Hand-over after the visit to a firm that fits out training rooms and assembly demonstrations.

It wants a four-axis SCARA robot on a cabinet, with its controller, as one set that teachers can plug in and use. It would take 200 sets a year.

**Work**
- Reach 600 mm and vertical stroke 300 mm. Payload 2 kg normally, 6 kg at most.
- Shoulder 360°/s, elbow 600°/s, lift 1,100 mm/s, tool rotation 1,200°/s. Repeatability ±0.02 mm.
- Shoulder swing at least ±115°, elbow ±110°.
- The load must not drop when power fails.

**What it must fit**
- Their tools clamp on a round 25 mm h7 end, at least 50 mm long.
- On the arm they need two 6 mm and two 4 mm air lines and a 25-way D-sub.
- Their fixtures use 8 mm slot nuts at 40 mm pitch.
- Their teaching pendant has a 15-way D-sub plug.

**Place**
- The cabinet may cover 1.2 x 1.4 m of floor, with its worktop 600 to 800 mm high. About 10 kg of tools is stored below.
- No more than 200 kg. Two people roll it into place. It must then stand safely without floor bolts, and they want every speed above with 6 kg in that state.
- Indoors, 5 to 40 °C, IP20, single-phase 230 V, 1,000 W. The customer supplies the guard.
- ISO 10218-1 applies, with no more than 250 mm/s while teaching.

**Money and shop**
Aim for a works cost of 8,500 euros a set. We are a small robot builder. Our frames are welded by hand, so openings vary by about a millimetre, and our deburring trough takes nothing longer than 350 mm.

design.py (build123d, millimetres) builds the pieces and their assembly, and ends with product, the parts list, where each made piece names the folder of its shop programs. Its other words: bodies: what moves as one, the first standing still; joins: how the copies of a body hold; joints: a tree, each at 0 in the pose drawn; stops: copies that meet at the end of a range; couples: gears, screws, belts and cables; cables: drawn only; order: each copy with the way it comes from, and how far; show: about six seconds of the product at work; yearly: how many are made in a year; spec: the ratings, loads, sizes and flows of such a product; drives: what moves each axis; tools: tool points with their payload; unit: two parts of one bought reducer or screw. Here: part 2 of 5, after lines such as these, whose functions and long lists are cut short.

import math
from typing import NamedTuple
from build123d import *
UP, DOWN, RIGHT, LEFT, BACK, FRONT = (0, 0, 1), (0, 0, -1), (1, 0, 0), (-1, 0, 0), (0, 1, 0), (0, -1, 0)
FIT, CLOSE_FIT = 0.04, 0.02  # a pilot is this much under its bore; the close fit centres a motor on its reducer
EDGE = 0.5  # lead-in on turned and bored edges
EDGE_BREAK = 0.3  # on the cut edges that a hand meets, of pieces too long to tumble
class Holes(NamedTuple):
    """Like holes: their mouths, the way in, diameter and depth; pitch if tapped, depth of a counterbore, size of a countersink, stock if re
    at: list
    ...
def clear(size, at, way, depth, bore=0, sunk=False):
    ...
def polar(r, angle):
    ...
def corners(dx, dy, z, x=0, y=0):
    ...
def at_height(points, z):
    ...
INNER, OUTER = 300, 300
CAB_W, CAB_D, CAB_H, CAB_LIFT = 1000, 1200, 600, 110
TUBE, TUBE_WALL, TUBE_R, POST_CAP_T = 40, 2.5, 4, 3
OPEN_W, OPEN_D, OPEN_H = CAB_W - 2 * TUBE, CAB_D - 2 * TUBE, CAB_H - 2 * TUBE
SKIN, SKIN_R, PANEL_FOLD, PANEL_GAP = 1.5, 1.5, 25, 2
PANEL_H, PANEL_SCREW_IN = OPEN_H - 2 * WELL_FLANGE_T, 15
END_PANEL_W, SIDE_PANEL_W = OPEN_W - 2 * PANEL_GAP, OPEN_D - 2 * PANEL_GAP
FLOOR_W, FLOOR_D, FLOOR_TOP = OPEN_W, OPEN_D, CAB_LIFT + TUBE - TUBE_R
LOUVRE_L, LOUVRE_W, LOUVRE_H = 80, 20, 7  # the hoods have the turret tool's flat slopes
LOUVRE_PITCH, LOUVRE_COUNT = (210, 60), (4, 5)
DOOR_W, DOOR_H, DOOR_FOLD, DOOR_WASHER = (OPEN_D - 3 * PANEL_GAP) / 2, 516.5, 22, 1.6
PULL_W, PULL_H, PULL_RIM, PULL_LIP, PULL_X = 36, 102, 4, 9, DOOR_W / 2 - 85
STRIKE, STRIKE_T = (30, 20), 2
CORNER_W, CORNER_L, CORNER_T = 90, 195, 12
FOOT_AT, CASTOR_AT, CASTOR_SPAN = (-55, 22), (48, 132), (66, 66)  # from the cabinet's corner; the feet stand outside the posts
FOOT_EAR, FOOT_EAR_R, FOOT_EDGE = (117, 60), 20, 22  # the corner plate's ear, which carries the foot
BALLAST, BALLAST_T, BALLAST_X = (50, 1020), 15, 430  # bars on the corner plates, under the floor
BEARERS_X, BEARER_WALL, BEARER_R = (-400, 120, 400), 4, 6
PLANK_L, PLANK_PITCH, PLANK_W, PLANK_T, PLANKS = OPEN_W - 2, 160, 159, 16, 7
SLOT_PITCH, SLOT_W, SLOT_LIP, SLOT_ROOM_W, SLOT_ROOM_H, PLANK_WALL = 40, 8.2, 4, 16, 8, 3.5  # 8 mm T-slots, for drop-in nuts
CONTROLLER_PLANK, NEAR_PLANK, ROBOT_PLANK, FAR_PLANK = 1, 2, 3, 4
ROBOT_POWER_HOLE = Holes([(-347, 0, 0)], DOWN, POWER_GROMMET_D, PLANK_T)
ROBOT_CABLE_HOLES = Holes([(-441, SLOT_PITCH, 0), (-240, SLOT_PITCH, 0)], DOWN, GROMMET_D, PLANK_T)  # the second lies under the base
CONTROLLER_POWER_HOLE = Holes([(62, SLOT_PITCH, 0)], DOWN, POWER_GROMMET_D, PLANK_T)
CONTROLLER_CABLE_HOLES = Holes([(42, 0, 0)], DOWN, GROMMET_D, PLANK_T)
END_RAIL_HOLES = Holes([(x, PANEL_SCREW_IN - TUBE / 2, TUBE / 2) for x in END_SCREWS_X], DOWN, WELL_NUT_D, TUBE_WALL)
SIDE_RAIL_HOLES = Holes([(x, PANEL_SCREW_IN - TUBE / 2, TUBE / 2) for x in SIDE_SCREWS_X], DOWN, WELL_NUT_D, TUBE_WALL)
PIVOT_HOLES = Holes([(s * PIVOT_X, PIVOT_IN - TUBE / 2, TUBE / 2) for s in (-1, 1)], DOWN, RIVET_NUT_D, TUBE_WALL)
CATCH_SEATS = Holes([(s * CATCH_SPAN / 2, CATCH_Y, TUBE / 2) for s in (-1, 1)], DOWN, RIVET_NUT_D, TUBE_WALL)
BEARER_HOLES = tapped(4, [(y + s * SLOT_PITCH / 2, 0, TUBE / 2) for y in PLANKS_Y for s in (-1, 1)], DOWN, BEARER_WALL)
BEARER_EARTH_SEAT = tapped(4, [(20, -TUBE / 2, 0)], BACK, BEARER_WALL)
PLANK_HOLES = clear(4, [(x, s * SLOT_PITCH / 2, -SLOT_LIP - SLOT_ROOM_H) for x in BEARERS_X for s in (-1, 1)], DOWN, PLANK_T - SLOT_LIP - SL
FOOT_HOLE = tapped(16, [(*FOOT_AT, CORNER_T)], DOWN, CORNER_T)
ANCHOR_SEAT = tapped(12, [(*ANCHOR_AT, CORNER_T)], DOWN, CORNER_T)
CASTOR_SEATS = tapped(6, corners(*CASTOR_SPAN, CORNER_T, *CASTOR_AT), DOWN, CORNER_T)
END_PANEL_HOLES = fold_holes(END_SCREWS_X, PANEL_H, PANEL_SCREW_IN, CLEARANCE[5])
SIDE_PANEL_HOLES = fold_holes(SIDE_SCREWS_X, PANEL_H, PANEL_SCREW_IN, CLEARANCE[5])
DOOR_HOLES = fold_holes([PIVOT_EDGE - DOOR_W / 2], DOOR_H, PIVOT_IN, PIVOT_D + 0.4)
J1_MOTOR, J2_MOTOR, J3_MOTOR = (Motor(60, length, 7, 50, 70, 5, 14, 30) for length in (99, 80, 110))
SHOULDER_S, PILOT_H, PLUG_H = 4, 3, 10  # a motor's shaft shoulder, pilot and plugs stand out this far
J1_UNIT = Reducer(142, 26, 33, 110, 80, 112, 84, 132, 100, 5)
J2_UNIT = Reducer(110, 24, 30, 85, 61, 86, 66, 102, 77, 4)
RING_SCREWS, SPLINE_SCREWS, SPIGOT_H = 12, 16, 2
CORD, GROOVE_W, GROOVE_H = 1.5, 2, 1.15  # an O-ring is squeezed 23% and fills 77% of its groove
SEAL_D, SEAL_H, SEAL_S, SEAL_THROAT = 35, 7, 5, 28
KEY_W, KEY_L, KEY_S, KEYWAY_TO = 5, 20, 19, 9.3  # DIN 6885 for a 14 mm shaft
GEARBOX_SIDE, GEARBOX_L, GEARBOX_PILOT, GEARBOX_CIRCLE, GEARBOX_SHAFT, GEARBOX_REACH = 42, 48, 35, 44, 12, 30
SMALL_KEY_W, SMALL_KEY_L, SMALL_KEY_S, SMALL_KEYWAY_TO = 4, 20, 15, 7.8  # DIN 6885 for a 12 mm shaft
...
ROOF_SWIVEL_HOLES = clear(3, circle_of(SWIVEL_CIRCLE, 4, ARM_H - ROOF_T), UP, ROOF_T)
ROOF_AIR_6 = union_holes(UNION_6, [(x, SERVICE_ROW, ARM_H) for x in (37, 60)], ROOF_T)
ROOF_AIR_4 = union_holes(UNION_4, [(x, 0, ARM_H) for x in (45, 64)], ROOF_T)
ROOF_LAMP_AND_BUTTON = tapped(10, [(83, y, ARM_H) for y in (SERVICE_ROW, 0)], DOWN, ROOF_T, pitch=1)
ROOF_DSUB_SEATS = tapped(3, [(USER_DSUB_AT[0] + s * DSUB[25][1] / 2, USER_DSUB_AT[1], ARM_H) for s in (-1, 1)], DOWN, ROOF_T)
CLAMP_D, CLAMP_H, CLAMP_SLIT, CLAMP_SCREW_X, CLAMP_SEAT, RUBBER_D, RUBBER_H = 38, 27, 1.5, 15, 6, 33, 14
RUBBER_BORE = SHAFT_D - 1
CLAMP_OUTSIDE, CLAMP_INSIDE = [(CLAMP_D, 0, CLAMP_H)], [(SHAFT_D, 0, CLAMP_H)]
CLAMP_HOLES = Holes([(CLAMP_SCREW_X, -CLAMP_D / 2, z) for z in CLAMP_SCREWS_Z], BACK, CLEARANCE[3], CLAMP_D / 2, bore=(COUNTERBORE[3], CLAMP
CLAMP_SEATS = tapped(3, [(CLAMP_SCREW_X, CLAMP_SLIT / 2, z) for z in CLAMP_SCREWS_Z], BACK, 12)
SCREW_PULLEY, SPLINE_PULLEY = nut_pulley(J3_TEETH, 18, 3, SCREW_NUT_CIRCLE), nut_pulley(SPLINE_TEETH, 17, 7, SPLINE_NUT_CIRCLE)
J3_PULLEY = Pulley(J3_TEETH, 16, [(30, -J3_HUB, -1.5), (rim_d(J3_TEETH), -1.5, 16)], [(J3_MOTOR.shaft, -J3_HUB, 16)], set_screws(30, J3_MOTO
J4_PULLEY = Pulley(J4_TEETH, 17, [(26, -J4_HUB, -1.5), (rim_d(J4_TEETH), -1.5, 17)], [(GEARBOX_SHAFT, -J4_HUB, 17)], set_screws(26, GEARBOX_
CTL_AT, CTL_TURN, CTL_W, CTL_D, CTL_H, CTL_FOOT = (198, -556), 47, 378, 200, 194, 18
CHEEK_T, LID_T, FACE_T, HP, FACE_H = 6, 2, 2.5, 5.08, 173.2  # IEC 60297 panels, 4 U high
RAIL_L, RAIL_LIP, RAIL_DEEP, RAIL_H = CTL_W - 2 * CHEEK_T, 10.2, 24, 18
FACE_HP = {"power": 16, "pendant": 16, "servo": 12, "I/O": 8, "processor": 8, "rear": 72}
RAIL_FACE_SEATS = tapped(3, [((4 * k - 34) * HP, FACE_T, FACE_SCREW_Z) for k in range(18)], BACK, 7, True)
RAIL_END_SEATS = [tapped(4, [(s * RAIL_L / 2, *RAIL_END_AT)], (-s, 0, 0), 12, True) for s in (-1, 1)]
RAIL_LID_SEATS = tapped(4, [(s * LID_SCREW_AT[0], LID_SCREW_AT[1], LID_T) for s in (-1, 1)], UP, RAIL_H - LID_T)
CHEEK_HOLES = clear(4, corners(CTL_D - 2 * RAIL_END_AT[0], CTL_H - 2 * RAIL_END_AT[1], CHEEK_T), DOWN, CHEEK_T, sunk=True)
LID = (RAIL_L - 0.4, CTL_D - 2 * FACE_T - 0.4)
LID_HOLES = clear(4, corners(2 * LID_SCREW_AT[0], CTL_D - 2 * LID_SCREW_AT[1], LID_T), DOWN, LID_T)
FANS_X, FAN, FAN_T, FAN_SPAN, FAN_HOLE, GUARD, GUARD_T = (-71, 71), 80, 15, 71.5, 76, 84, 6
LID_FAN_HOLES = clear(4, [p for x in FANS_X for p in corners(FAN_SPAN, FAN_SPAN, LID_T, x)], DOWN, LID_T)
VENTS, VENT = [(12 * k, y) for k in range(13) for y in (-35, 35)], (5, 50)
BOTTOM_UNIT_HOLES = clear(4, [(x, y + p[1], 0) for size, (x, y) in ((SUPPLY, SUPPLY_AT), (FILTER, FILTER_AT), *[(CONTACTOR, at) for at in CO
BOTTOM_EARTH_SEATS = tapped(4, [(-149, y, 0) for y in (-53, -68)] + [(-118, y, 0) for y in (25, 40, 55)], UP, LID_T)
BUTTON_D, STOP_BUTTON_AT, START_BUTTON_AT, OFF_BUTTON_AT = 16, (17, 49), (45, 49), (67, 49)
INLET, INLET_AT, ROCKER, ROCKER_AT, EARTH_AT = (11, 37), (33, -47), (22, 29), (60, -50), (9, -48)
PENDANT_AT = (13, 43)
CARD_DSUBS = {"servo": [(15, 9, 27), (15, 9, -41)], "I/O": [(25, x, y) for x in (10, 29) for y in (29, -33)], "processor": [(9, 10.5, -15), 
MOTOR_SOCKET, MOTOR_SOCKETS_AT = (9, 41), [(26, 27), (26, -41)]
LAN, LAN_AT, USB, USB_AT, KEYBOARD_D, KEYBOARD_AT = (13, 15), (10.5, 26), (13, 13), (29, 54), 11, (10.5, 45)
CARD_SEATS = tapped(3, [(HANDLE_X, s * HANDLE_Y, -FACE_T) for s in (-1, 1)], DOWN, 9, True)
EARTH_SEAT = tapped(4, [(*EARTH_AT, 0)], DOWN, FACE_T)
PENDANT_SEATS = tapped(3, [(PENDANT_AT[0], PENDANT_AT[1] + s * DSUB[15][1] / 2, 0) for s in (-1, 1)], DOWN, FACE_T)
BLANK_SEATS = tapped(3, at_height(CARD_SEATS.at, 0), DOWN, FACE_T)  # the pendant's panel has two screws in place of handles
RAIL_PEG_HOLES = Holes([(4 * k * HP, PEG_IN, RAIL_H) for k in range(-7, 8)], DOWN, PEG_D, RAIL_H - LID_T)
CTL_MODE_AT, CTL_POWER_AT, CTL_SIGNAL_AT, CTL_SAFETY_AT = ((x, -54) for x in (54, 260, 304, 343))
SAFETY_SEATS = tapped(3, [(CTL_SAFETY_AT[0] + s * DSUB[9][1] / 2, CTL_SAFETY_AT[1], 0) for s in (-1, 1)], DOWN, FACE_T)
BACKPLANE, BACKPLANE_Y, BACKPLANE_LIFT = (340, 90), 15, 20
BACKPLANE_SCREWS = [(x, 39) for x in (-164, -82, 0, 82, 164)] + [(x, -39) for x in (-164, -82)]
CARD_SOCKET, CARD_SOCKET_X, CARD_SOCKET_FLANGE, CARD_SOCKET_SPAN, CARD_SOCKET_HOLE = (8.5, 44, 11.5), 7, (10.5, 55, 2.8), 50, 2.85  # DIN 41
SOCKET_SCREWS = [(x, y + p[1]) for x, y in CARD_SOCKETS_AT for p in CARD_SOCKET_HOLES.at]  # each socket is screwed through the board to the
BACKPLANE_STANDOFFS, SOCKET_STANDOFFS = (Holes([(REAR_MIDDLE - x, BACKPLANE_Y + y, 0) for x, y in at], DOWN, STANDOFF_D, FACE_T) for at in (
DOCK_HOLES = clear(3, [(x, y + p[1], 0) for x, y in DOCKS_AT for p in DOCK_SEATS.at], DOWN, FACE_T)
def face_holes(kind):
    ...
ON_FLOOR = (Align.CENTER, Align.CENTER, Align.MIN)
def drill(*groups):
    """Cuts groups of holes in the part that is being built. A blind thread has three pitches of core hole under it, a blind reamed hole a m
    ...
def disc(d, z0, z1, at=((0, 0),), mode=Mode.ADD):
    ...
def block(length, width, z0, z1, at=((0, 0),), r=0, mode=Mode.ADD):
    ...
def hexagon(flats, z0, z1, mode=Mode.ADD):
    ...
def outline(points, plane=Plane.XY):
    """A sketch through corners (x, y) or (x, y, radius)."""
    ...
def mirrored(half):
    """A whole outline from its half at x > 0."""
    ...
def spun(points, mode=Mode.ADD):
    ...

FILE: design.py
def stepped(steps, side):
    """Radii and heights along steps (d, from, to), with a lead-in on each edge that stands out; a fourth size bevels the upper one. side is 1 outside, -1 in a bore."""
    points = []
    for k, (d, z0, z1, *bevel) in enumerate(steps):
        for z, way, near, edge in ((z0, 1, steps[k - 1:k] if k else [], EDGE), (z1, -1, steps[k + 1:k + 2], max([EDGE, *bevel]))):
            proud = not near or side * (d - near[0][0]) > 2 * EDGE
            points += [(d / 2 - side * edge, z), (d / 2, z + way * edge)][::way] if proud else [(d / 2, z)]
    return points


def turned(outside, inside):
    spun(stepped(outside, 1) + stepped(inside, -1)[::-1])


def solid_turned(outside):
    spun([(0, outside[0][1]), *stepped(outside, 1), (0, outside[-1][2])])


def boss(at, tip, wall):
    """A stop's cast boss, which widens from its tip and is blended into the wall."""
    high = abs(wall - tip)
    root = STOP_BOSS_D / 2 + 2 * high * SLOPE
    with BuildPart() as one:
        spun([(0, 0), (STOP_BOSS_D / 2, 0, 2), (root, high, CAST_R), (root + CAST_R, high), (root + CAST_R, high + 2), (0, high + 2)])
    with BuildPart() as p:
        with Locations(*[Plane((x, y, tip), z_dir=(0, 0, wall - tip)) for x, y, *_ in at]):
            add(one.part)
    return p.part


def groove(d, width, z):
    """For a circlip on a shaft."""
    spun([(d / 2, z), (d, z), (d, z + width), (d / 2, z + width)], Mode.SUBTRACT)


def o_ring_groove(d, z):
    """For a ring of mean diameter d, whose middle lies at z."""
    inner, outer = (d - GROOVE_W) / 2, (d + GROOVE_W) / 2
    spun([(inner, z - CORD / 2), (outer, z - CORD / 2), (outer, z + CORD / 2), (inner, z + CORD / 2)], Mode.SUBTRACT)


def channel(width, depth, t, r):
    """The section of a sheet with two folds; its outer face is y = 0."""
    return mirrored([(width / 2, 0, r + t), (width / 2, -depth), (width / 2 - t, -depth), (width / 2 - t, -t, r)])


def pan(length, width, depth):
    """A sheet folded back on all four sides, with open corners; its outer face is z = 0."""
    extrude(outline(channel(length, depth, SKIN, SKIN_R), Plane.XZ), width / 2 - SKIN - SKIN_R, both=True)
    extrude(outline(channel(width, depth, SKIN, SKIN_R), Plane.YZ), length / 2 - SKIN - SKIN_R, both=True)


def tube(length, wall=TUBE_WALL, r=TUBE_R):
    with BuildSketch(Plane.YZ) as s:
        RectangleRounded(TUBE, TUBE, r)
        RectangleRounded(TUBE - 2 * wall, TUBE - 2 * wall, r - wall, mode=Mode.SUBTRACT)
    extrude(s.sketch, length / 2, both=True)


def dsub_corners(pins, grow=0.0, x=0, y=0, upright=False):
    """The D of a D-sub shell; its length holds over the rounded corners."""
    a, b = DSUB[pins][0] / 2 + grow + DSUB_R * (math.tan(math.radians(50)) - 1), DSUB_W / 2 + grow
    lean = 2 * b * math.tan(math.radians(10))
    return [(x + (-v if upright else u), y + (u if upright else v), DSUB_R) for u, v in mirrored([(a - lean, -b), (a, b)])]


# ================================================================ cabinet
def make_post():
    with BuildPart() as p:
        tube(CAB_H - POST_CAP_T)
    return p.part


def make_post_cap():
    with BuildPart() as p:
        block(TUBE, TUBE, 0, POST_CAP_T, r=TUBE_R)
    return p.part


def drilled_tube(length, *holes):
    with BuildPart() as p:
        tube(length)
        drill(*holes)
    return p.part


def make_end_rail():
    return drilled_tube(OPEN_W, END_RAIL_HOLES)


def make_side_rail():
    return drilled_tube(OPEN_D, SIDE_RAIL_HOLES)


def make_door_rail():
    return drilled_tube(OPEN_D, PIVOT_HOLES, CATCH_SEATS)


def make_bearer():
    with BuildPart() as p:
        tube(OPEN_D, BEARER_WALL, BEARER_R)
        drill(BEARER_HOLES, BEARER_EARTH_SEAT)
    return p.part


def make_corner_plate():
    with BuildPart() as p:
        block(CORNER_W, CORNER_L, 0, CORNER_T, [(CORNER_W / 2, CORNER_L / 2)], TUBE_R)
        block(*FOOT_EAR, 0, CORNER_T, [(FOOT_AT[0] - FOOT_EDGE + FOOT_EAR[0] / 2, FOOT_EAR[1] / 2)], FOOT_EAR_R)
        drill(FOOT_HOLE, ANCHOR_SEAT, CASTOR_SEATS)
    return p.part


def make_ballast_bar():
    with BuildPart() as p:
        block(*BALLAST, 0, BALLAST_T)
    return p.part


def make_floor():
    with BuildPart() as p:
        pan(FLOOR_W, FLOOR_D, PANEL_FOLD)
    return p.part


def louvre_hood(drop):
    """A hood that is open toward -y and falls to its other three sides."""
    a, b = LOUVRE_L / 2, LOUVRE_W / 2
    with BuildPart() as p:
        extrude(outline([(-b, -2 * SKIN), (b, -2 * SKIN), (b, -drop), (-b, LOUVRE_H - drop)], Plane.YZ), a, both=True)
        extrude(outline(mirrored([(a, -2 * SKIN), (a, -drop), (a - LOUVRE_H, LOUVRE_H - drop)]), Plane.XZ), b, both=True, mode=Mode.INTERSECT)
    return p.part


def make_louvred_panel():
    hood, room = louvre_hood(0), louvre_hood(SKIN)
    with BuildPart() as p:
        pan(END_PANEL_W, PANEL_H, PANEL_FOLD)
        with GridLocations(*LOUVRE_PITCH, *LOUVRE_COUNT):
            add(hood)
            add(room, mode=Mode.SUBTRACT)
        drill(*END_PANEL_HOLES)
    return p.part


def make_side_panel():
    with BuildPart() as p:
        pan(SIDE_PANEL_W, PANEL_H, PANEL_FOLD)
        drill(*SIDE_PANEL_HOLES)
    return p.part


def make_door():
    with BuildPart() as p:
        pan(DOOR_W, DOOR_H, DOOR_FOLD)
        block(PULL_W + 0.2, PULL_H + 0.2, -SKIN, 0, [(PULL_X, 0)], 2, Mode.SUBTRACT)
        drill(*DOOR_HOLES)
    return p.part


def make_door_strike():
    with BuildPart() as p:
        block(*STRIKE, 0, STRIKE_T, r=1)
    return p.part


def plank_section():
    """Outline and hollows of the T-slot profile, across y, with its top at 0."""
    neck, room, floor = SLOT_W / 2, SLOT_ROOM_W / 2, -SLOT_LIP - SLOT_ROOM_H
    slot = mirrored([(neck, 0, 0.5), (neck, -SLOT_LIP, 0.4), (room, -SLOT_LIP, 0.4), (room, floor, 1)])
    top = [(y * SLOT_PITCH + u, *rest) for y in (1.5, 0.5, -0.5, -1.5) for u, *rest in slot]
    edge = [(-PLANK_W / 2, 0, 1), (-PLANK_W / 2, -PLANK_T, 1), (PLANK_W / 2, -PLANK_T, 1), (PLANK_W / 2, 0, 1)]
    half = SLOT_PITCH / 2 - room - PLANK_WALL
    rim = (2 * SLOT_PITCH - half, PLANK_W / 2 - PLANK_WALL)
    spans = [(y * SLOT_PITCH - half, y * SLOT_PITCH + half) for y in (-1, 0, 1)] + [rim, (-rim[1], -rim[0])]
    return edge + top, [[(a, PLANK_WALL - PLANK_T, 1), (b, PLANK_WALL - PLANK_T, 1), (b, -PLANK_WALL, 1), (a, -PLANK_WALL, 1)] for a, b in spans]


def drilled_plank(*holes):
    section, hollows = plank_section()
    with BuildPart() as p:
        extrude(outline(section, Plane.YZ), PLANK_L / 2, both=True)
        for hollow in hollows:
            extrude(outline(hollow, Plane.YZ), PLANK_L / 2, both=True, mode=Mode.SUBTRACT)
        broken_ends = mirrored([(PLANK_L / 2, -PLANK_T), (PLANK_L / 2, -EDGE_BREAK), (PLANK_L / 2 - EDGE_BREAK, 0)])
        extrude(outline(broken_ends, Plane.XZ), PLANK_W, both=True, mode=Mode.INTERSECT)
        drill(PLANK_HOLES, *holes)
    return p.part


def make_table_plank():
    return drilled_plank()


def make_robot_plank():
    return drilled_plank(ROBOT_POWER_HOLE, ROBOT_CABLE_HOLES)


def make_controller_plank():
    return drilled_plank(CONTROLLER_POWER_HOLE, CONTROLLER_CABLE_HOLES)


def make_near_seat_plank():
    return drilled_plank(*seat_holes(NEAR_PLANK))


def make_far_seat_plank():
    return drilled_plank(*seat_holes(FAR_PLANK))


def make_mount_plate():
    with BuildPart() as p:
        block(*MOUNT, -MOUNT_T, 0, [(MOUNT_X, 0)], MOUNT_R)
        block(*MOUNT_WINDOW, -MOUNT_T, 0, [(MOUNT_X, 0)], MOUNT_R, Mode.SUBTRACT)
        drill(MOUNT_SEATS, MOUNT_DOWEL_HOLES)
    return p.part


def make_mount_web():
    """A fish-belly girder from rail to rail, notched under the bearers; y = 0 is the table's top."""
    ear, top, notch, half = -PLANK_T - 2 * SEAT_GAP, -PLANK_T - SEAT_GAP - MOUNT_T, -PLANK_T - TUBE, TUBE / 2 + 0.5
    heights = [ear, top, top, ear]
    notches = [q for x, a, b in zip(BEARERS_X, heights, heights[1:]) for q in ((x - half, a), (x - half, notch, 2), (x + half, notch, 2), (x + half, b))]
    belly = [(OPEN_W / 2, -WEB_END, 5), (WEB_BELLY[1], -WEB_DEEP, 50), (WEB_BELLY[0], -WEB_DEEP, 50), (-OPEN_W / 2, -WEB_END, 5)]
    with BuildPart() as p:
        extrude(outline([(-OPEN_W / 2, ear), *notches, (OPEN_W / 2, ear), *belly]), WEB_T, dir=UP)
    return p.part


def make_seat_bush():
    with BuildPart() as p:
        turned(SEAT_OUTSIDE, SEAT_INSIDE)
    return p.part


# ================================================================ base
def drafted_hood(half, top, r, rear, front):
    """A body with rounded shoulders that widens downward by the casting's draft."""
    low = -BASE_STOCK
    grow = (top - low) * SLOPE
    with BuildPart() as p:
        extrude(outline(mirrored([(half + grow, low), (half, top, r)]), Plane.YZ), 300, both=True)
        extrude(outline([(rear - grow, low), (front + grow, low), (front, top), (rear, top)], Plane.XZ), 300, both=True, mode=Mode.INTERSECT)
        ends = [p.faces().sort_by(Axis.X)[k] for k in (0, -1)]
        fillet([e for f in ends for e in f.edges() if e.center().Z > low + 1], CAST_R)
    return p.part


def base_body():
    """The outside as cast, with stock on foot, top and rear."""
    hood = drafted_hood(BASE_HALF, BASE_H + BASE_STOCK, BASE_R, BASE_REAR - BASE_STOCK, BASE_FRONT)
    foot_rear, foot_top = BASE_REAR - 20, FOOT_T + BASE_STOCK
    with BuildPart() as p:
        with BuildSketch(Plane.XY.offset(-BASE_STOCK)):
            with Locations(((foot_rear + FOOT_FRONT) / 2, 0)):
                RectangleRounded(FOOT_FRONT - foot_rear, 2 * FOOT_HALF, 8)
        extrude(amount=foot_top + BASE_STOCK, taper=CAST_DRAFT)
        add(hood)
        ledge = [f for f in p.faces().filter_by(Plane.XY) if abs(f.center().Z - foot_top) < 0.01][0]
        fillet(ledge.inner_wires()[0].edges(), CAST_R)
        with Locations(*at_height(BASE_STOP_HOLES.at, BASE_H - BASE_SLAB)):  # the rounded edge is filled out under the stop pins
            Cone(STOP_BOSS_D / 2 + (BASE_SLAB + BASE_STOCK) * SLOPE, STOP_BOSS_D / 2, BASE_SLAB + BASE_STOCK, align=ON_FLOOR)
        split(bisect_by=Plane((BASE_REAR - BASE_STOCK + 0.2, 0, BASE_H + BASE_STOCK), z_dir=(1, 0, -0.7 * SLOPE)))
    return p.part


def base_room():
    """The cored hollow, open below and through the window in the rear wall."""
    ceiling = BASE_H - BASE_SLAB
    hood = drafted_hood(base_half(ceiling) - BASE_WALL, ceiling, 8, BASE_INSIDE_REAR, BASE_FRONT - BASE_WALL)
    bosses = boss(BASE_STOP_HOLES.at, BASE_H - STOP_SHANK_L, ceiling)
    with BuildPart() as p:
        add(hood)
        add(bosses, mode=Mode.SUBTRACT)
        with BuildSketch(Plane.YZ.offset(BASE_REAR - 12)):
            with Locations((0, WINDOW_Z)):
                RectangleRounded(WINDOW_W, WINDOW_H, WINDOW_R)
        extrude(amount=30)
    return p.part


def dowel_slot(grow=0.0):
    (x0, y0), (x1, y1) = DOWELS_AT
    with BuildSketch() as s:
        with Locations((x1, y1)):
            SlotCenterToCenter(DOWEL_SLOT, BASE_DOWEL_HOLE.d + 2 * grow, math.degrees(math.atan2(y1 - y0, x1 - x0)))
    return s.sketch


def make_base():
    body, room = base_body(), base_room()
    with BuildPart() as p:
        add(body)
        add(room, mode=Mode.SUBTRACT)
        block(400, 300, 0, BASE_H, [(BASE_REAR + 200, 0)], mode=Mode.INTERSECT)  # foot, top and rear are faced
        block(600, 40, FOOT_T, FOOT_T + 6, [(0, s * (LEDGE_Y + 20)) for s in (-1, 1)], mode=Mode.SUBTRACT)
        spun([(0, 200), (BACK_FACE_D / 2, 200), (BACK_FACE_D / 2, BACK_FACE_Z), (BASE_BORE / 2, BACK_FACE_Z), (BASE_BORE / 2, BASE_H - EDGE), (BASE_BORE / 2 + EDGE, BASE_H), (0, BASE_H)], Mode.SUBTRACT)
        block(RISER_PLATE + 1, RISER_PLATE + 1, BASE_H - RISER_PLATE_T, BASE_H, [(RISER_X, 0)], RISER_PLATE_R + 0.5, Mode.SUBTRACT)
        disc(RISER_HOLE, BASE_H - BASE_SLAB - 1, BASE_H, [(RISER_X, 0)], Mode.SUBTRACT)
        for z in FLUTES_Z:
            block(600, 20, z - FLUTE_W / 2, z + FLUTE_W / 2, [(0, s * (base_half(z) - FLUTE_DEEP + 10)) for s in (-1, 1)], mode=Mode.SUBTRACT)
        extrude(dowel_slot(), BASE_DOWEL_HOLE.depth, dir=UP, mode=Mode.SUBTRACT)
        extrude(dowel_slot(EDGE), 2 * EDGE, dir=UP, taper=45, mode=Mode.SUBTRACT)
        drill(BOLT_HOLES, BASE_DOWEL_HOLE, BASE_FLANGE_HOLES, BASE_FLANGE_DOWEL_HOLE, BASE_STOP_HOLES, RISER_SEATS, REAR_SEATS, TIE_WALL_HOLES, SHELF_WALL_HOLES)
    return p.part


def make_connector_plate():
    with BuildPart() as p:
        extrude(outline(mirrored([(base_half(REAR_FOOT), REAR_FOOT, 2), (base_half(BASE_H), BASE_H, BASE_R - 2)])), REAR_T, dir=DOWN)
        for d, at in ((POWER_SOCKET_D, POWER_SOCKET_AT), (SOCKET_D, SIGNAL_SOCKET_AT)):
            disc(d + 0.3, -REAR_T, 0, [at], Mode.SUBTRACT)
        block(*CELL_HATCH, -REAR_T, 0, [CELL_BOARD_AT], 3, Mode.SUBTRACT)
        extrude(outline(dsub_corners(25, DSUB_CUT, *REAR_DSUB_AT)), REAR_T, dir=DOWN, mode=Mode.SUBTRACT)
        drill(REAR_HOLES, REAR_AIR_6, REAR_AIR_4, REAR_DSUB_SEATS, REAR_EARTH_SEATS, CELL_COVER_SEATS)
    return p.part


def make_cell_cover():
    with BuildPart() as p:
        block(*CELL_COVER, -CELL_COVER_T, 0, r=4)
        drill(CELL_COVER_HOLES, CELL_STANDOFFS)
    return p.part


def make_plug_shelf():
    t = SHELF_T
    with BuildPart() as p:
        section = [(-SHELF_DOWN, 0), (SHELF_TOP, 0, 2 * t), (SHELF_TOP, SHELF_REACH), (SHELF_TOP - t, SHELF_REACH), (SHELF_TOP - t, t, t), (-SHELF_DOWN, t)]
        extrude(outline(section, Plane.YZ), SHELF_W / 2, both=True)
        with BuildSketch(Plane.XZ.offset(-SHELF_TOP)):
            for length, z, _ in LOOM_PLUGS.values():
                with Locations((0, z)):
                    RectangleRounded(length + 0.3, LOOM_PLUG_W + 0.3, 0.5)
        extrude(amount=t, mode=Mode.SUBTRACT)
        drill(SHELF_SEATS)
    return p.part


def make_tie_bracket():
    t = TIE_T
    with BuildPart() as p:
        section = [(TIE_END, 0), (TIE_LEG - t, 0, 2 * t), (TIE_LEG - t, TIE_REACH), (TIE_LEG, TIE_REACH), (TIE_LEG, t, t), (TIE_END, t)]
        extrude(outline(section, Plane.XZ.offset(TIE_DOWN)), TIE_DOWN + TIE_UP, dir=BACK)
        with BuildSketch(Plane.YZ.offset(TIE_LEG - t)):
            with Locations(TIE_SLOT_AT):
                RectangleRounded(*TIE_SLOT, 0.5)
        extrude(amount=t, mode=Mode.SUBTRACT)
        drill(TIE_SEATS)
    return p.part


RISER_OUTSIDE, RISER_INSIDE = [(RISER_D, RISER_FOOT, RISER_TOP)], [(RISER_D - 2 * RISER_WALL, RISER_FOOT, RISER_TOP)]


def make_riser():
    with BuildPart() as p:
        turned(RISER_OUTSIDE, RISER_INSIDE)
    return p.part


def make_riser_plate():
    with BuildPart() as p:
        block(RISER_PLATE, RISER_PLATE, 0, RISER_PLATE_T, r=RISER_PLATE_R)
        disc(RISER_D + 0.3, 0, RISER_PLATE_T, mode=Mode.SUBTRACT)
        drill(RISER_PLATE_HOLES)
    return p.part


def make_shoulder_flange():
    with BuildPart() as p:
        turned(FLANGE_OUTSIDE, FLANGE_INSIDE)
        drill(FLANGE_SPLINE_HOLES, FLANGE_BASE_SEATS, FLANGE_DOWEL_HOLE, FLANGE_MOTOR_SEATS)
    return p.part


def keyway(width, to, z0, z1):
    block(to, width, z0, z1, [(to / 2, 0)], mode=Mode.SUBTRACT)


def make_seal_sleeve():
    with BuildPart() as p:
        turned(SLEEVE_OUTSIDE, SLEEVE_INSIDE)
        keyway(KEY_W, KEYWAY_TO, SHOULDER_S, SLEEVE_END)
    return p.part


def make_hub_washer():
    with BuildPart() as p:
        turned(HUB_WASHER_OUTSIDE, HUB_WASHER_INSIDE)
    return p.part


def make_stop_pin():
    with BuildPart() as p:
        solid_turned(STOP_OUTSIDE)
    return p.part


def make_buffer_core():
    with BuildPart() as p:
        solid_turned(BUFFER_CORE_OUTSIDE)
        drill(BUFFER_PULLER_SEAT)
    return p.part


BUFFER_BORE = BUFFER_CORE_D - 0.4  # it grips the core's knurl


def make_buffer():
    with BuildPart() as p:
        disc(STOP_D, BUFFER_FOOT, STOP_H)
        disc(BUFFER_BORE, BUFFER_FOOT, STOP_H, mode=Mode.SUBTRACT)
    return p.part


# ================================================================ inner link
def link_section(plane, inset=0.0, high=LINK_H / 2, size=1.0):
    """Flat above and below, with barrelled sides."""
    r = ((LINK_H / 2) ** 2 + LINK_BULGE ** 2) / (2 * LINK_BULGE)
    wide = LINK_HALF + LINK_BULGE - inset
    edge = wide - (r - inset) + math.sqrt((r - inset) ** 2 - high ** 2)
    with BuildSketch(plane) as s:
        with BuildLine():
            for k in (size, -size):
                ThreePointArc((k * edge, -k * high), (k * wide, 0), (k * edge, k * high))
                Line((k * edge, k * high), (-k * edge, k * high))
        make_face()
    return s.sketch

def link_room(past):
    """The link's hollow, which runs past both ends: thick at each reducer, ribbed between, with bosses for the stops and the caps' screws."""
    h, x0, x1 = LINK_H / 2, LINK_REAR - past, LINK_FRONT + past
    floor = [(x0, J1_PAD - h), (J1_PAD_END, J1_PAD - h), (J1_PAD_END + RAMP, LINK_WALL - h), (x1, LINK_WALL - h)]
    ceiling = [(x1, h - J2_PAD), (J2_PAD_START, h - J2_PAD), (J2_PAD_START - RAMP, h - LINK_WALL), (60 + RAMP, h - LINK_WALL), (60, h - COVER_PAD), (x0, h - COVER_PAD)]
    boss_z = CAP_SPAN[1] / 2 - 6
    stop_bosses = [boss(LINK_BUFFER_SEAT.at, STOP_SHANK_L - h, J1_PAD - h), boss(LINK_STOP_SEATS.at, h - STOP_SHANK_L, h - J2_PAD)]
    with BuildPart() as p:
        extrude(link_section(Plane.YZ.offset(x0), LINK_SIDE, h - 1), x1 - x0, dir=RIGHT)
        extrude(outline(floor + ceiling, Plane.XZ), 100, both=True, mode=Mode.INTERSECT)
        fillet([e for e in p.edges() if abs(e.center().Y) > 60 and e.bounding_box().size.X > 1], CAST_R)
        for y, z, _ in corners(*CAP_SPAN, 0):
            s = math.copysign(1, z)
            rib = [(y + u, s * (h - v), *r) for u, v, *r in mirrored([(2 * RIB_W, 0), (2 * RIB_W, LINK_WALL), (RIB_W / 2 + 0.5, LINK_WALL, 2.5), (RIB_W / 2, LINK_WALL + RIB_H - 1, 2)])]
            ear = [(y - 8, s * h), (y - 6, s * boss_z, 3), (y + 6, s * boss_z, 3), (y + 8, s * h)]
            for section, a, b in ((rib, 70, J2_PAD_START + 4), (ear, x0, LINK_REAR + 16), (ear, LINK_FRONT - 15, x1)):
                extrude(outline(section, Plane.YZ.offset(a)), b - a, dir=RIGHT, mode=Mode.SUBTRACT)
        add(stop_bosses, mode=Mode.SUBTRACT)
    return p.part


def make_inner_link():
    room, h = link_room(1), LINK_H / 2
    with BuildPart() as p:
        extrude(link_section(Plane.YZ.offset(LINK_REAR)), LINK_FRONT - LINK_REAR, dir=RIGHT)
        add(room, mode=Mode.SUBTRACT)
        disc(J1_UNIT.link_pilot - FIT, -h - SPIGOT_H, -h)
        disc(J2_UNIT.link_pilot - FIT, h, h + SPIGOT_H, [(INNER, 0)])
        rims = p.edges().filter_by(GeomType.CIRCLE).group_by(Axis.Z)
        chamfer(rims[0] + rims[-1], EDGE)
        disc(HATCH_D, h - COVER_PAD - 1, h, mode=Mode.SUBTRACT)
        drill(LINK_J1_SEATS, LINK_J2_SEATS, LINK_BUFFER_SEAT, *LINK_GREASE_HOLES, LINK_ACCESS_HOLE, LINK_STOP_SEATS, LINK_COVER_SEATS, *LINK_CAP_SEATS)
    return p.part


def link_cap_body():
    """A short skirt and four faces that rise to a point."""
    with BuildPart() as p:
        sections = [link_section(Plane.XY.offset(z), size=size) for z, size in ((0, 1), (CAP_SKIRT, 0.999), (CAP_SKIRT + CAP_PEAK, CAP_TIP))]
        loft(sections, ruled=True)
    return p.part


def screw_wells(holes, top, wall=0.0):
    """Drafted wells that sink the heads of a moulded cap's screws; with a wall, the bosses round them."""
    r, foot = holes.d + wall, holes.at[0][2] - CAP_SEAT * bool(wall)
    with BuildPart() as p:
        with Locations(*at_height(holes.at, foot)):
            Cone(r, r + 0.02 * (top - foot), top - foot, align=ON_FLOOR)
        if not wall:
            fillet(p.edges().group_by(Axis.Z)[0], WELL_FLOOR_R)
    return p.part


LINK_CAP_HOLES = clear(4, corners(*CAP_SPAN, CAP_SEAT), DOWN, CAP_SEAT)


def link_cap_wells():
    return screw_wells(LINK_CAP_HOLES, 30)


def boss_roots(room):
    """The edges at which a cap's screw bosses meet its wall."""
    return [face.edges().sort_by(Axis.Z)[-1] for face in room.faces().filter_by(GeomType.CONE)]


def link_cap_room():
    """The hollow behind the four faces, with every corner rounded; it runs on past the rim."""
    low, peak, bosses = -CAP_SKIRT, CAP_SKIRT + CAP_PEAK, screw_wells(LINK_CAP_HOLES, 30, LINK_BOSS_WALL)
    with BuildPart() as p:
        loft([link_section(Plane.XY.offset(z), CAP_WALL + z / peak, LINK_H / 2 - CAP_WALL - z / peak) for z in (low, peak)])
        loft([link_section(Plane.XY.offset(z - CAP_DROP), size=CAP_TIP + (1 - CAP_TIP) * (peak - z) / CAP_PEAK) for z in (low, peak)], ruled=True, mode=Mode.INTERSECT)
        fillet([e for e in p.edges() if e.center().Z > low + 1], CAP_INSIDE_R)
        add(bosses, mode=Mode.SUBTRACT)
        fillet(boss_roots(p), BOSS_ROOT_R)
    return p.part


def make_link_cap():
    outer, room, wells = link_cap_body(), link_cap_room(), link_cap_wells()
    with BuildPart() as p:
        add(outer)
        add(room, mode=Mode.SUBTRACT)
        add(wells, mode=Mode.SUBTRACT)
        drill(LINK_CAP_HOLES)
    return p.part


def make_link_cover():
    with BuildPart() as p:
        block(*COVER, 0, COVER_T, r=COVER_R)
        drill(COVER_HOLES)
    return p.part


# ================================================================ outer arm
def make_elbow_collar():
    with BuildPart() as p:
        turned(COLLAR_OUTSIDE, COLLAR_INSIDE)
        drill(COLLAR_SPLINE_HOLES, COLLAR_SEATS, COLLAR_DOWEL_HOLE)
    return p.part


def box_plan(rear, inset, z, rear_r):
    """The frame's walls seen from above, round-nosed at the quill."""
    half, front = BOX_HALF - inset, BOX_FRONT - inset
    return outline([(rear, -half, rear_r), (front, -half, BOX_R - inset), (front, half, BOX_R - inset), (rear, half, rear_r)], Plane.XY.offset(z))


def frame_body():
    """The outside as cast, with stock on the plinth, the deck and the elbow motor's floor."""
    s, top, toe = FRAME_STOCK, DECK + FRAME_STOCK, CHEEK_TOE[0]
    buffer_boss = boss(FRAME_BUFFER_SEAT.at, STOP_SHANK_L, J2_FLOOR + s)
    with BuildPart() as bay:
        with BuildSketch(Plane.XY.offset(J2_FLOOR + s)):
            with Locations((BOX_REAR - 100, 0)):
                RectangleRounded(200, 2 * BAY_HALF, BAY_R)
        extrude(amount=DECK, taper=-FRAME_DRAFT)
        fillet(bay.faces().sort_by(Axis.Z)[0].edges(), CAST_R)
    with BuildPart() as p:
        extrude(box_plan(toe, 0, J2_FLOOR, 3), top - J2_FLOOR, dir=UP, taper=FRAME_DRAFT)
        extrude(outline([(toe - 5, 0), (400, 0), (400, top), (BOX_REAR - 8, top), CHEEK_TOE, (toe - 5, CHEEK_TOE[1])], Plane.XZ), 100, both=True, mode=Mode.INTERSECT)
        with BuildSketch(Plane.XY.offset(-s)):
            with Locations(((FRAME_FRONT + FRAME_REAR) / 2, 0)):
                RectangleRounded(FRAME_FRONT - FRAME_REAR + 2 * s, 2 * (FRAME_HALF + s), s)
        extrude(amount=J2_FLOOR + s, taper=CAST_DRAFT)
        add(bay.part, mode=Mode.SUBTRACT)
        add(buffer_boss)
        with BuildSketch(Plane.XY.offset(STOP_SHANK_L)):  # a web ties the boss to the box
            with Locations((J2_STOP_R, 0)):
                Rectangle(BOX_REAR + BOX_WALL / 2 - J2_STOP_R, STOP_BOSS_D - 4, align=(Align.MIN, Align.CENTER))
        extrude(amount=J2_FLOOR - STOP_SHANK_L, taper=-CAST_DRAFT)
    return p.part


def frame_room(past=0):
    """The cored hollow, thick at both nuts. It is open through floor and deck for motors and nuts, and at both sides for a hand."""
    rear, ceiling, low, high = BOX_REAR + BOX_WALL + 2, DECK - DECK_T, -FRAME_STOCK - past, DECK + FRAME_STOCK + past
    section = [(rear - 5, J2_FLOOR), (rear + 20, MID_FLOOR, 20), (PAD_START - 16, MID_FLOOR, 8), (PAD_START, NUT_PAD), (400, NUT_PAD),
               (400, DECK - NUT_PAD), (PAD_START, DECK - NUT_PAD), (PAD_START - 16, ceiling, 8), (rear - 5, ceiling)]
    with BuildPart() as p:
        extrude(box_plan(rear, BOX_WALL, 0, 8), DECK, dir=UP, taper=FRAME_DRAFT)
        extrude(outline(section, Plane.XZ), 100, both=True, mode=Mode.INTERSECT)
        fillet([e for e in p.edges() if e.bounding_box().size.Z < 20 and e.bounding_box().size.Y < 2 * BOX_R], CAST_R - 1)
        block(*FLOOR_WINDOW[1:], low, DECK / 2, [(FLOOR_WINDOW[0], 0)], 6)
        for x, *size in DECK_WINDOWS:
            block(*size, DECK / 2, high, [(x, 0)], 6)
        disc(CORED_SEAT, low, high, [(OUTER, 0)])
        with BuildSketch(Plane.XZ):
            with Locations(HAND_HOLE_AT):
                RectangleRounded(*HAND_HOLE, 15)
        extrude(amount=FRAME_HALF + past, both=True)
    return p.part


def make_arm_frame():
    body, room = frame_body(), frame_room()
    pilot_z, seal_z, e = J2_FLOOR - PILOT_H - 0.5, J2_FLOOR - SEAL_S, EDGE
    with BuildPart() as p:
        add(body)
        add(room, mode=Mode.SUBTRACT)
        block(FRAME_FRONT - FRAME_REAR, 2 * FRAME_HALF, 0, DECK, [((FRAME_FRONT + FRAME_REAR) / 2, 0)], mode=Mode.INTERSECT)  # underside, plinth and deck are milled
        block(200, 2 * BAY_HALF, J2_FLOOR, DECK, [(BAY_FRONT - 100, 0)], BAY_R, Mode.SUBTRACT)
        spun([(0, 0), (COLLAR_D / 2 + e, 0), (COLLAR_D / 2, e), (COLLAR_D / 2, SPIGOT_H), (SEAL_D / 2 + e, SPIGOT_H), (SEAL_D / 2, SPIGOT_H + e), (SEAL_D / 2, seal_z), (SEAL_THROAT / 2, seal_z),
              (SEAL_THROAT / 2, pilot_z), (J2_MOTOR.pilot / 2, pilot_z), (J2_MOTOR.pilot / 2, J2_FLOOR - e), (J2_MOTOR.pilot / 2 + e, J2_FLOOR), (0, J2_FLOOR)], Mode.SUBTRACT)
        o_ring_groove(COLLAR_O_RING, SPIGOT_H + GROOVE_H - CORD / 2)
        seats = [(OUTER + r, z) for r, z in [(0, 0), *stepped([(NUT_BODY_D, 0, DECK)], -1), (0, DECK)]]
        revolve(outline(seats, Plane.XZ), Axis((OUTER, 0, 0), UP), mode=Mode.SUBTRACT)
        drill(FRAME_COLLAR_HOLES, FRAME_DOWEL_HOLE, FRAME_MOTOR_SEATS, FRAME_BUFFER_SEAT, FRAME_J3_SEATS, FRAME_J4_SEATS, FRAME_SPLINE_NUT_SEATS, FRAME_SCREW_NUT_SEATS, FRAME_BELLY_SEATS, *FRAME_SIDE_SEATS, *FRAME_END_SEATS)
    return p.part


def motor_plate(size, span, screw, pilot, holes):
    with BuildPart() as p:
        with BuildSketch():
            RectangleRounded(*size[:2], 5)
            Circle(pilot / 2 + 0.1, mode=Mode.SUBTRACT)
            with GridLocations(*span, 2, 2):
                SlotCenterToCenter(TENSION, screw + SLOT_PLAY, mode=Mode.SUBTRACT)
        extrude(amount=size[2])
        drill(holes)
    return p.part


def make_lift_motor_plate():
    return motor_plate(J3_PLATE, J3_SPAN, 5, J3_MOTOR.pilot, J3_PLATE_SEATS)


def make_roll_motor_plate():
    return motor_plate(J4_PLATE, J4_SPAN, 4, GEARBOX_PILOT, J4_PLATE_HOLES)


def root_circle(pulley):
    """The radius at which the centres of the grooves' roots lie."""
    return pulley.d / 2 - TOOTH_DEEP + TOOTH_ROOT_R


def tooth_outline(pulley):
    """Round roots, flanks that open outward, and rounded tips."""
    x, y = polar(TOOTH_ROOT_R, 90 + TOOTH_FLANK)
    u, v = polar(TOOTH_DEEP, TOOTH_FLANK)
    with BuildSketch() as groove:
        Circle(TOOTH_ROOT_R)
        Polygon((x, -y), (x + u, -y - v), (x + u, y + v), (x, y), align=None)
    with BuildSketch() as s:
        Circle(pulley.d / 2)
        with PolarLocations(root_circle(pulley), pulley.teeth):
            add(groove.sketch, mode=Mode.SUBTRACT)
        fillet([c for c in s.vertices() if math.hypot(c.X, c.Y) > pulley.d / 2 - 0.01], TOOTH_TIP_R)
    return s.sketch


def toothed(pulley, key=None):
    teeth = tooth_outline(pulley)
    with BuildPart() as p:
        turned(pulley.outside, pulley.inside)
        with BuildSketch():
            Circle(pulley.d)
            add(teeth, mode=Mode.SUBTRACT)
        extrude(amount=pulley.width, mode=Mode.SUBTRACT)
        if key:
            keyway(*key, *pulley.inside[0][1:])
        drill(*pulley.holes)
    return p.part


def make_screw_pulley():
    return toothed(SCREW_PULLEY)


def make_spline_pulley():
    return toothed(SPLINE_PULLEY)


def make_lift_pulley():
    return toothed(J3_PULLEY, (KEY_W, KEYWAY_TO))


def make_roll_pulley():
    return toothed(J4_PULLEY, (SMALL_KEY_W, SMALL_KEYWAY_TO))


def make_stop_collar():
    with BuildPart() as p:
        turned(CLAMP_OUTSIDE, CLAMP_INSIDE)
        keyway(CLAMP_SLIT, CLAMP_D, 0, CLAMP_H)
        drill(CLAMP_HOLES, CLAMP_SEATS)
    return p.part


def make_stop_rubber():
    with BuildPart() as p:
        disc(RUBBER_D, 0, RUBBER_H)
        disc(RUBBER_BORE, 0, RUBBER_H, mode=Mode.SUBTRACT)
    return p.part


BULKHEAD_HALF, BULKHEAD_TOP = FRAME_HALF - 2 * BULKHEAD_T, ARM_H - ROOF_T - 2 * BULKHEAD_T  # where its bends begin
BULKHEAD_WEB = [(BULKHEAD_HALF, 1, 2), (BULKHEAD_HALF, BULKHEAD_TAB_Z[1]), (BULKHEAD_TOP_W / 2, BULKHEAD_TOP - 4), (BULKHEAD_TOP_W / 2, BULKHEAD_TOP)]


def make_bulkhead():
    t = BULKHEAD_T

    def tab(edge):
        return [(edge - 3 * t, -t), (edge, -t, 2 * t), (edge, BULKHEAD_TAB), (edge - t, BULKHEAD_TAB), (edge - t, 0, t), (edge - 3 * t, 0)]

    with BuildPart() as p:
        extrude(outline(mirrored(BULKHEAD_WEB)), t, dir=DOWN)
        extrude(outline(tab(ARM_H - ROOF_T), Plane.YZ), BULKHEAD_TOP_W / 2, both=True)
        for s in (-1, 1):
            extrude(outline([(s * u, *rest) for u, *rest in tab(FRAME_HALF)], Plane.XZ.offset(-BULKHEAD_TAB_Z[0])), BULKHEAD_TAB_Z[1] - BULKHEAD_TAB_Z[0], dir=BACK)
        drill(BULKHEAD_FOOT_HOLES, BULKHEAD_CAP_SEATS, *BULKHEAD_SIDE_SEATS, BULKHEAD_ROOF_SEATS, BULKHEAD_STANDOFFS, BULKHEAD_EARTH_HOLE)
    return p.part


SIDE_CURVE = [(ARM_HALF, CREASE_Z), (58.5, 134), (SIDE_TOP_HALF, SIDE_TOP)]  # the lean above the crease
SIDE_INNER_CURVE = [(SIDE_TOP_HALF - SIDE_T, SIDE_TOP), (54.5, 138), (FRAME_HALF, SIDE_KNEE)]


def side_section():
    with BuildSketch(Plane.YZ.offset(ARM_REAR)) as section:
        with BuildLine():
            Polyline(SIDE_INNER_CURVE[-1], (FRAME_HALF, 0), (ARM_HALF, 0), (ARM_HALF, CREASE_Z - 2 * CREASE_V), (ARM_HALF - CREASE_V, CREASE_Z - CREASE_V), SIDE_CURVE[0])
            ThreePointArc(*SIDE_CURVE)
            Line(SIDE_CURVE[-1], SIDE_INNER_CURVE[0])
            ThreePointArc(*SIDE_INNER_CURVE)
        make_face()
        mirror(about=Plane.YZ, mode=Mode.REPLACE)
    return section.sketch


def make_right_arm_side():
    with BuildPart() as p:
        extrude(side_section(), ARM_FRONT - ARM_REAR, dir=RIGHT)
        drill(*side_holes(-1))
    return p.part


def make_left_arm_side():
    right = make_right_arm_side()
    with BuildPart() as p:
        add(right)
        mirror(about=Plane.XZ, mode=Mode.REPLACE)
    return p.part


def roof_section():
    inner, outer, low = ROOF_RIB
    return outline(mirrored([(inner, ARM_H - ROOF_T, 1), (inner, low, 0.5), (outer, low, 0.5), (outer, SIDE_TOP, 0.5), (SIDE_TOP_HALF, SIDE_TOP), (SIDE_TOP_HALF - 1.5, ARM_H, ROOF_R)]), Plane.YZ.offset(ARM_REAR))


def make_arm_roof():
    with BuildPart() as p:
        extrude(roof_section(), ARM_FRONT - ARM_REAR, dir=RIGHT)
        disc(SWIVEL_PILOT, ARM_H - ROOF_T, ARM_H, mode=Mode.SUBTRACT)
        disc(SHAFT_HOLE, ARM_H - ROOF_T, ARM_H, [(OUTER, 0)], Mode.SUBTRACT)
        extrude(outline(dsub_corners(25, DSUB_CUT, *USER_DSUB_AT), Plane.XY.offset(ARM_H)), ROOF_T, dir=DOWN, mode=Mode.SUBTRACT)
        drill(ROOF_END_HOLES, ROOF_SWIVEL_HOLES, ROOF_AIR_6, ROOF_AIR_4, ROOF_LAMP_AND_BUTTON, ROOF_DSUB_SEATS)
    return p.part


def arm_cap_body(wall=0.0):
    """A crescent on the arm's section; with a wall, the room in it. It stands on z = 0, with x across the arm and y up."""
    def section(z, inset):
        with BuildSketch(Plane.XY.offset(z)) as s:
            with BuildLine():
                curve = [(y - inset, h) for y, h in SIDE_CURVE[:2]] + [(SIDE_TOP_HALF - 1.5 - 0.7 * inset, ARM_H - inset)]
                for k in (-1, 1):
                    Polyline((0, inset), (k * curve[0][0], inset), (k * curve[0][0], curve[0][1]))
                    ThreePointArc(*[(k * y, h) for y, h in curve])
                    Line((k * curve[2][0], curve[2][1]), (0, curve[2][1]))
            make_face()
            fillet([v for v in s.vertices().group_by(Axis.Y)[-1] if abs(v.X) > 1], ROOF_R)
            if wall:
                fillet([v for v in s.vertices().group_by(Axis.Y)[0] if abs(v.X) > 1], ARM_CAP_R)
        return s.sketch

    edge, crown = ARM_CAP_EDGE - wall, ARM_CAP_EDGE + ARM_CAP_BULGE - wall
    with BuildPart() as p:
        loft([section(-wall, wall), section(15, wall + 0.4)], ruled=True)
        with BuildSketch(Plane.YZ):
            with BuildLine():
                ThreePointArc((0, edge), (ARM_H / 2, crown), (ARM_H, edge))
                Polyline((ARM_H, edge), (ARM_H, -5), (0, -5), (0, edge))
            make_face()
        extrude(amount=100, both=True, mode=Mode.INTERSECT)
        fillet(p.faces().sort_by(Axis.Z)[-1].edges(), CAP_INSIDE_R if wall else ARM_CAP_R)
    return p.part


ARM_CAP_HOLES = clear(3, corners(*ARM_CAP_SPAN, CAP_SEAT - ARM_CAP_BOSS, 0, ARM_CAP_Z), DOWN, CAP_SEAT)


def arm_cap_wells():
    return screw_wells(ARM_CAP_HOLES, 15)


def arm_cap_bosses():
    return screw_wells(ARM_CAP_HOLES, 8.4, 2)


def arm_cap_room():
    hollow, bosses = arm_cap_body(CAP_WALL), arm_cap_bosses()
    with BuildPart() as p:
        add(hollow)
        add(bosses, mode=Mode.SUBTRACT)
        fillet(boss_roots(p), BOSS_ROOT_R)
    return p.part


def make_arm_cap():
    outer, room, bosses, wells = arm_cap_body(), arm_cap_room(), arm_cap_bosses(), arm_cap_wells()
    with BuildPart() as p:
        add(outer)
        add(bosses)
        add(room, mode=Mode.SUBTRACT)
        add(wells, mode=Mode.SUBTRACT)
        drill(ARM_CAP_HOLES)
    return p.part


def belly_body(wall=0.0, above=-BELLY_SEAM):
    """The tray's outside; with a wall, the room in it. above carries its slopes on upward."""
    length, middle = ARM_FRONT + ARM_CAP_EDGE - BELLY_REAR, (ARM_FRONT + ARM_CAP_EDGE + BELLY_REAR) / 2
    with BuildPart() as p:
        for z in (wall - BELLY_H, above):
            with BuildSketch(Plane.XY.offset(z)):
                with Locations((middle, 0)):
                    Rectangle(length - 2 * wall + 2 * BELLY_END_IN * z / BELLY_H, 2 * (ARM_HALF - wall + BELLY_SIDE_IN * z / BELLY_H))
        loft(ruled=True)
        fillet([e for e in p.edges() if e.center().Z < above - 1], BELLY_R - wall)
    return p.part


def make_belly_cover():
    outer, room = belly_body(), belly_body(BELLY_WALL)
    with BuildPart() as p:
        add(outer)
        add(room, mode=Mode.SUBTRACT)
        disc(SHAFT_HOLE, -BELLY_H, BELLY_WALL - BELLY_H, [(OUTER, 0)], Mode.SUBTRACT)
        drill(BELLY_HOLES)
    return p.part


def make_swivel_housing():
    with BuildPart() as p:
        turned(SWIVEL_OUTSIDE, SWIVEL_INSIDE)
        disc(OUTER_CLIP[0], BEARING_Z + BEARING_W, BEARING_Z + BEARING_W + OUTER_CLIP[1], mode=Mode.SUBTRACT)
        block(SWIVEL_D, LOCK_PIN_D, LOCK_PIN_Z - LOCK_PIN_D / 2, SWIVEL_H, [(-SWIVEL_D / 2, 0)], mode=Mode.SUBTRACT)
        block(SWIVEL_D, SWIVEL_D, -BUSH_L, SADDLE_TOP, [(0, -SWIVEL_D / 2)], mode=Mode.SUBTRACT)
        drill(SWIVEL_SEATS)
    return p.part


def make_swivel_spindle():
    with BuildPart() as p:
        turned(SPINDLE_OUTSIDE, SPINDLE_INSIDE)
        groove(*INNER_CLIP, BEARING_Z - INNER_CLIP[1])
        drill(SPINDLE_LOCK_HOLE)
    return p.part


def make_harness_bush():
    with BuildPart() as p:
        disc(BUSH_D, -BUSH_L, 0)
        disc(BUNDLE_D, -BUSH_L, 0, mode=Mode.SUBTRACT)
    return p.part


def bare_board(size, screws, *holes):
    with BuildPart() as p:
        block(*size, 0, BOARD_T, r=BOARD_R)
        disc(BOARD_HOLE, 0, BOARD_T, screws, Mode.SUBTRACT)
        drill(*holes)
    return p.part


def make_arm_board():
    return bare_board(ARM_BOARD, corners(*ARM_BOARD_SPAN, 0))


def make_cell_board():
    (x, y), (dx, dy) = CELL_HOLDER_AT, CELL_HOLDER_PEGS
    return bare_board(CELL_BOARD, corners(*CELL_BOARD_SPAN, 0), Holes([(x + s * dx, y + s * dy, 0) for s in (-1, 1)], UP, CELL_HOLDER_PEG, BOARD_T))


def make_backplane():
    return bare_board(BACKPLANE, BACKPLANE_SCREWS, Holes(at_height(SOCKET_SCREWS, 0), UP, CARD_SOCKET_HOLE, BOARD_T))


# ================================================================ controller
def make_controller_cheek():
    with BuildPart() as p:
        block(CTL_D, CTL_H, 0, CHEEK_T, r=4)
        drill(CHEEK_HOLES)
    return p.part


def rail_section():
    return outline([(0, 0, 1.5), (FACE_T, 0), (FACE_T, LID_T), (RAIL_DEEP, LID_T, 0.5), (RAIL_DEEP, RAIL_H, 0.5), (FACE_T, RAIL_H, 0.5), (FACE_T, RAIL_LIP), (0, RAIL_LIP, 0.5)], Plane.YZ)


def make_controller_rail():
    with BuildPart() as p:
        extrude(rail_section(), RAIL_L / 2, both=True)
        drill(RAIL_FACE_SEATS, *RAIL_END_SEATS, RAIL_LID_SEATS, RAIL_PEG_HOLES)
    return p.part


def edge_broken(blank):
    """A cover with a small chamfer round its outer face."""
    with BuildPart() as p:
        add(blank)
        chamfer(p.faces().sort_by(Axis.Z)[-1].outer_wire().edges(), EDGE_BREAK)
    return p.part


def controller_top_blank():
    with BuildPart() as p:
        block(*LID, 0, LID_T, r=1)
        disc(FAN_HOLE, 0, LID_T, [(x, 0) for x in FANS_X], Mode.SUBTRACT)
        drill(LID_HOLES, LID_FAN_HOLES)
    return p.part


def make_controller_top():
    return edge_broken(controller_top_blank())


def make_controller_bottom():
    with BuildPart() as p:
        with BuildSketch():
            RectangleRounded(*LID, 1)
            with Locations(*VENTS):
                SlotOverall(VENT[1], VENT[0], rotation=90, mode=Mode.SUBTRACT)
        extrude(amount=LID_T)
        drill(LID_HOLES, BOTTOM_UNIT_HOLES, BOTTOM_EARTH_SEATS)
    return p.part

def face_plate(kind):
    """A blank rack panel; a card's has the holes for its handles, and cut-outs in which its D-subs' flanges lie flush."""
    block(FACE_HP[kind] * HP - 0.4, FACE_H, -FACE_T, 0, [(FACE_HP[kind] * HP / 2, 0)], 0.5)
    drill(face_holes(kind))
    for pins, x, y in CARD_DSUBS.get(kind, []):
        cut_out((DSUB_FLANGE_W, DSUB[pins][2]), (x, y))
    if kind in CARD_DSUBS:
        drill(clear(3, at_height(CARD_SEATS.at, 0), DOWN, FACE_T))


def cut_out(size, *at):
    block(size[0] + 0.3, size[1] + 0.3, -FACE_T, 0, at, 0.5, Mode.SUBTRACT)


def make_power_panel():
    with BuildPart() as p:
        face_plate("power")
        disc(BUTTON_D + 0.2, -FACE_T, 0, [STOP_BUTTON_AT, START_BUTTON_AT, OFF_BUTTON_AT], Mode.SUBTRACT)
        cut_out(INLET, INLET_AT)
        cut_out(ROCKER, ROCKER_AT)
        drill(EARTH_SEAT)
    return p.part


def make_pendant_panel():
    with BuildPart() as p:
        face_plate("pendant")
        extrude(outline(dsub_corners(15, DSUB_CUT, *PENDANT_AT, True)), FACE_T, dir=DOWN, mode=Mode.SUBTRACT)
        drill(PENDANT_SEATS, BLANK_SEATS)
    return p.part


def make_servo_panel():
    with BuildPart() as p:
        face_plate("servo")
        cut_out(MOTOR_SOCKET, *MOTOR_SOCKETS_AT)
    return p.part


def make_io_panel():
    with BuildPart() as p:
        face_plate("I/O")
    return p.part


def make_processor_panel():
    with BuildPart() as p:
        face_plate("processor")
        cut_out(LAN, LAN_AT)
        cut_out(USB, USB_AT)
        disc(KEYBOARD_D + 0.3, -FACE_T, 0, [KEYBOARD_AT], Mode.SUBTRACT)
    return p.part


def controller_back_blank():
    with BuildPart() as p:
        face_plate("rear")
        for d, at in ((POWER_SOCKET_D, CTL_POWER_AT), (SOCKET_D, CTL_SIGNAL_AT)):
            disc(d + 0.3, -FACE_T, 0, [at], Mode.SUBTRACT)
        disc(BUTTON_D + 0.2, -FACE_T, 0, [CTL_MODE_AT], Mode.SUBTRACT)
        extrude(outline(dsub_corners(9, DSUB_CUT, *CTL_SAFETY_AT)), FACE_T, dir=DOWN, mode=Mode.SUBTRACT)
        drill(SAFETY_SEATS, BACKPLANE_STANDOFFS, SOCKET_STANDOFFS, DOCK_HOLES)
    return p.part


def make_controller_back():
    return edge_broken(controller_back_blank())


# ================================================================ bought parts
CAP_HEAD = {3: (5.5, 2.5), 4: (7, 3), 5: (8.5, 4), 6: (10, 5), 8: (13, 6)}  # head and key
BUTTON_HEAD = {2.5: (4.7, 1.5), 3: (5.7, 2), 4: (7.6, 2.5), 5: (9.5, 3), 6: (10.5, 4), 8: (14, 5)}


def make_screw(standard, d, length):
    with BuildPart() as p:
        tip = [(d / 2, 0.12 * d - length), (0.38 * d, -length), (0, -length)]
        if standard == "ISO4762":
            (head, key), top = CAP_HEAD[d], d
            spun([(0, top), (0.45 * head, top), (head / 2, 0.9 * top), (head / 2, 0), (d / 2, 0), *tip])
        elif standard == "ISO7380":
            (head, key), top = BUTTON_HEAD[d], 0.55 * d
            spun([(0, top), (0.62 * key, top), (0.42 * head, 0.55 * top), (head / 2, 0.15 * top), (head / 2, 0), (d / 2, 0), *tip])
        elif standard == "ISO10642":
            key, top = BUTTON_HEAD[d][1], 0
            spun([(0, 0), (1.12 * d, 0), (d / 2, -0.62 * d), *tip])
        else:
            key, top = d / 2, 0
            spun([(0, 0), (d / 2, 0), *tip])
        hexagon(key, top - 0.42 * d, top, Mode.SUBTRACT)
    return p.part


def make_ring(bore, outside, height):
    with BuildPart() as p:
        disc(outside, 0, height)
        disc(bore, 0, height, mode=Mode.SUBTRACT)
    return p.part


def make_nut(d, flats, height):
    with BuildPart() as p:
        hexagon(flats, 0, height)
        disc(d, 0, height, mode=Mode.SUBTRACT)
    return p.part


def make_spacer(d, flats, length, stud):
    with BuildPart() as p:
        hexagon(flats, 0, length)
        disc(d, -stud, 0)
        disc(d, length - 12, length, mode=Mode.SUBTRACT)
    return p.part


def make_dowel(d, length):
    with BuildPart() as p:
        spun([(0, 0), (0.4 * d, 0), (d / 2, d / 10), (d / 2, length - d / 10), (0.4 * d, length), (0, length)])
    return p.part


def make_o_ring(d):
    with BuildPart() as p:
        Torus(d / 2, CORD / 2)
    return p.part
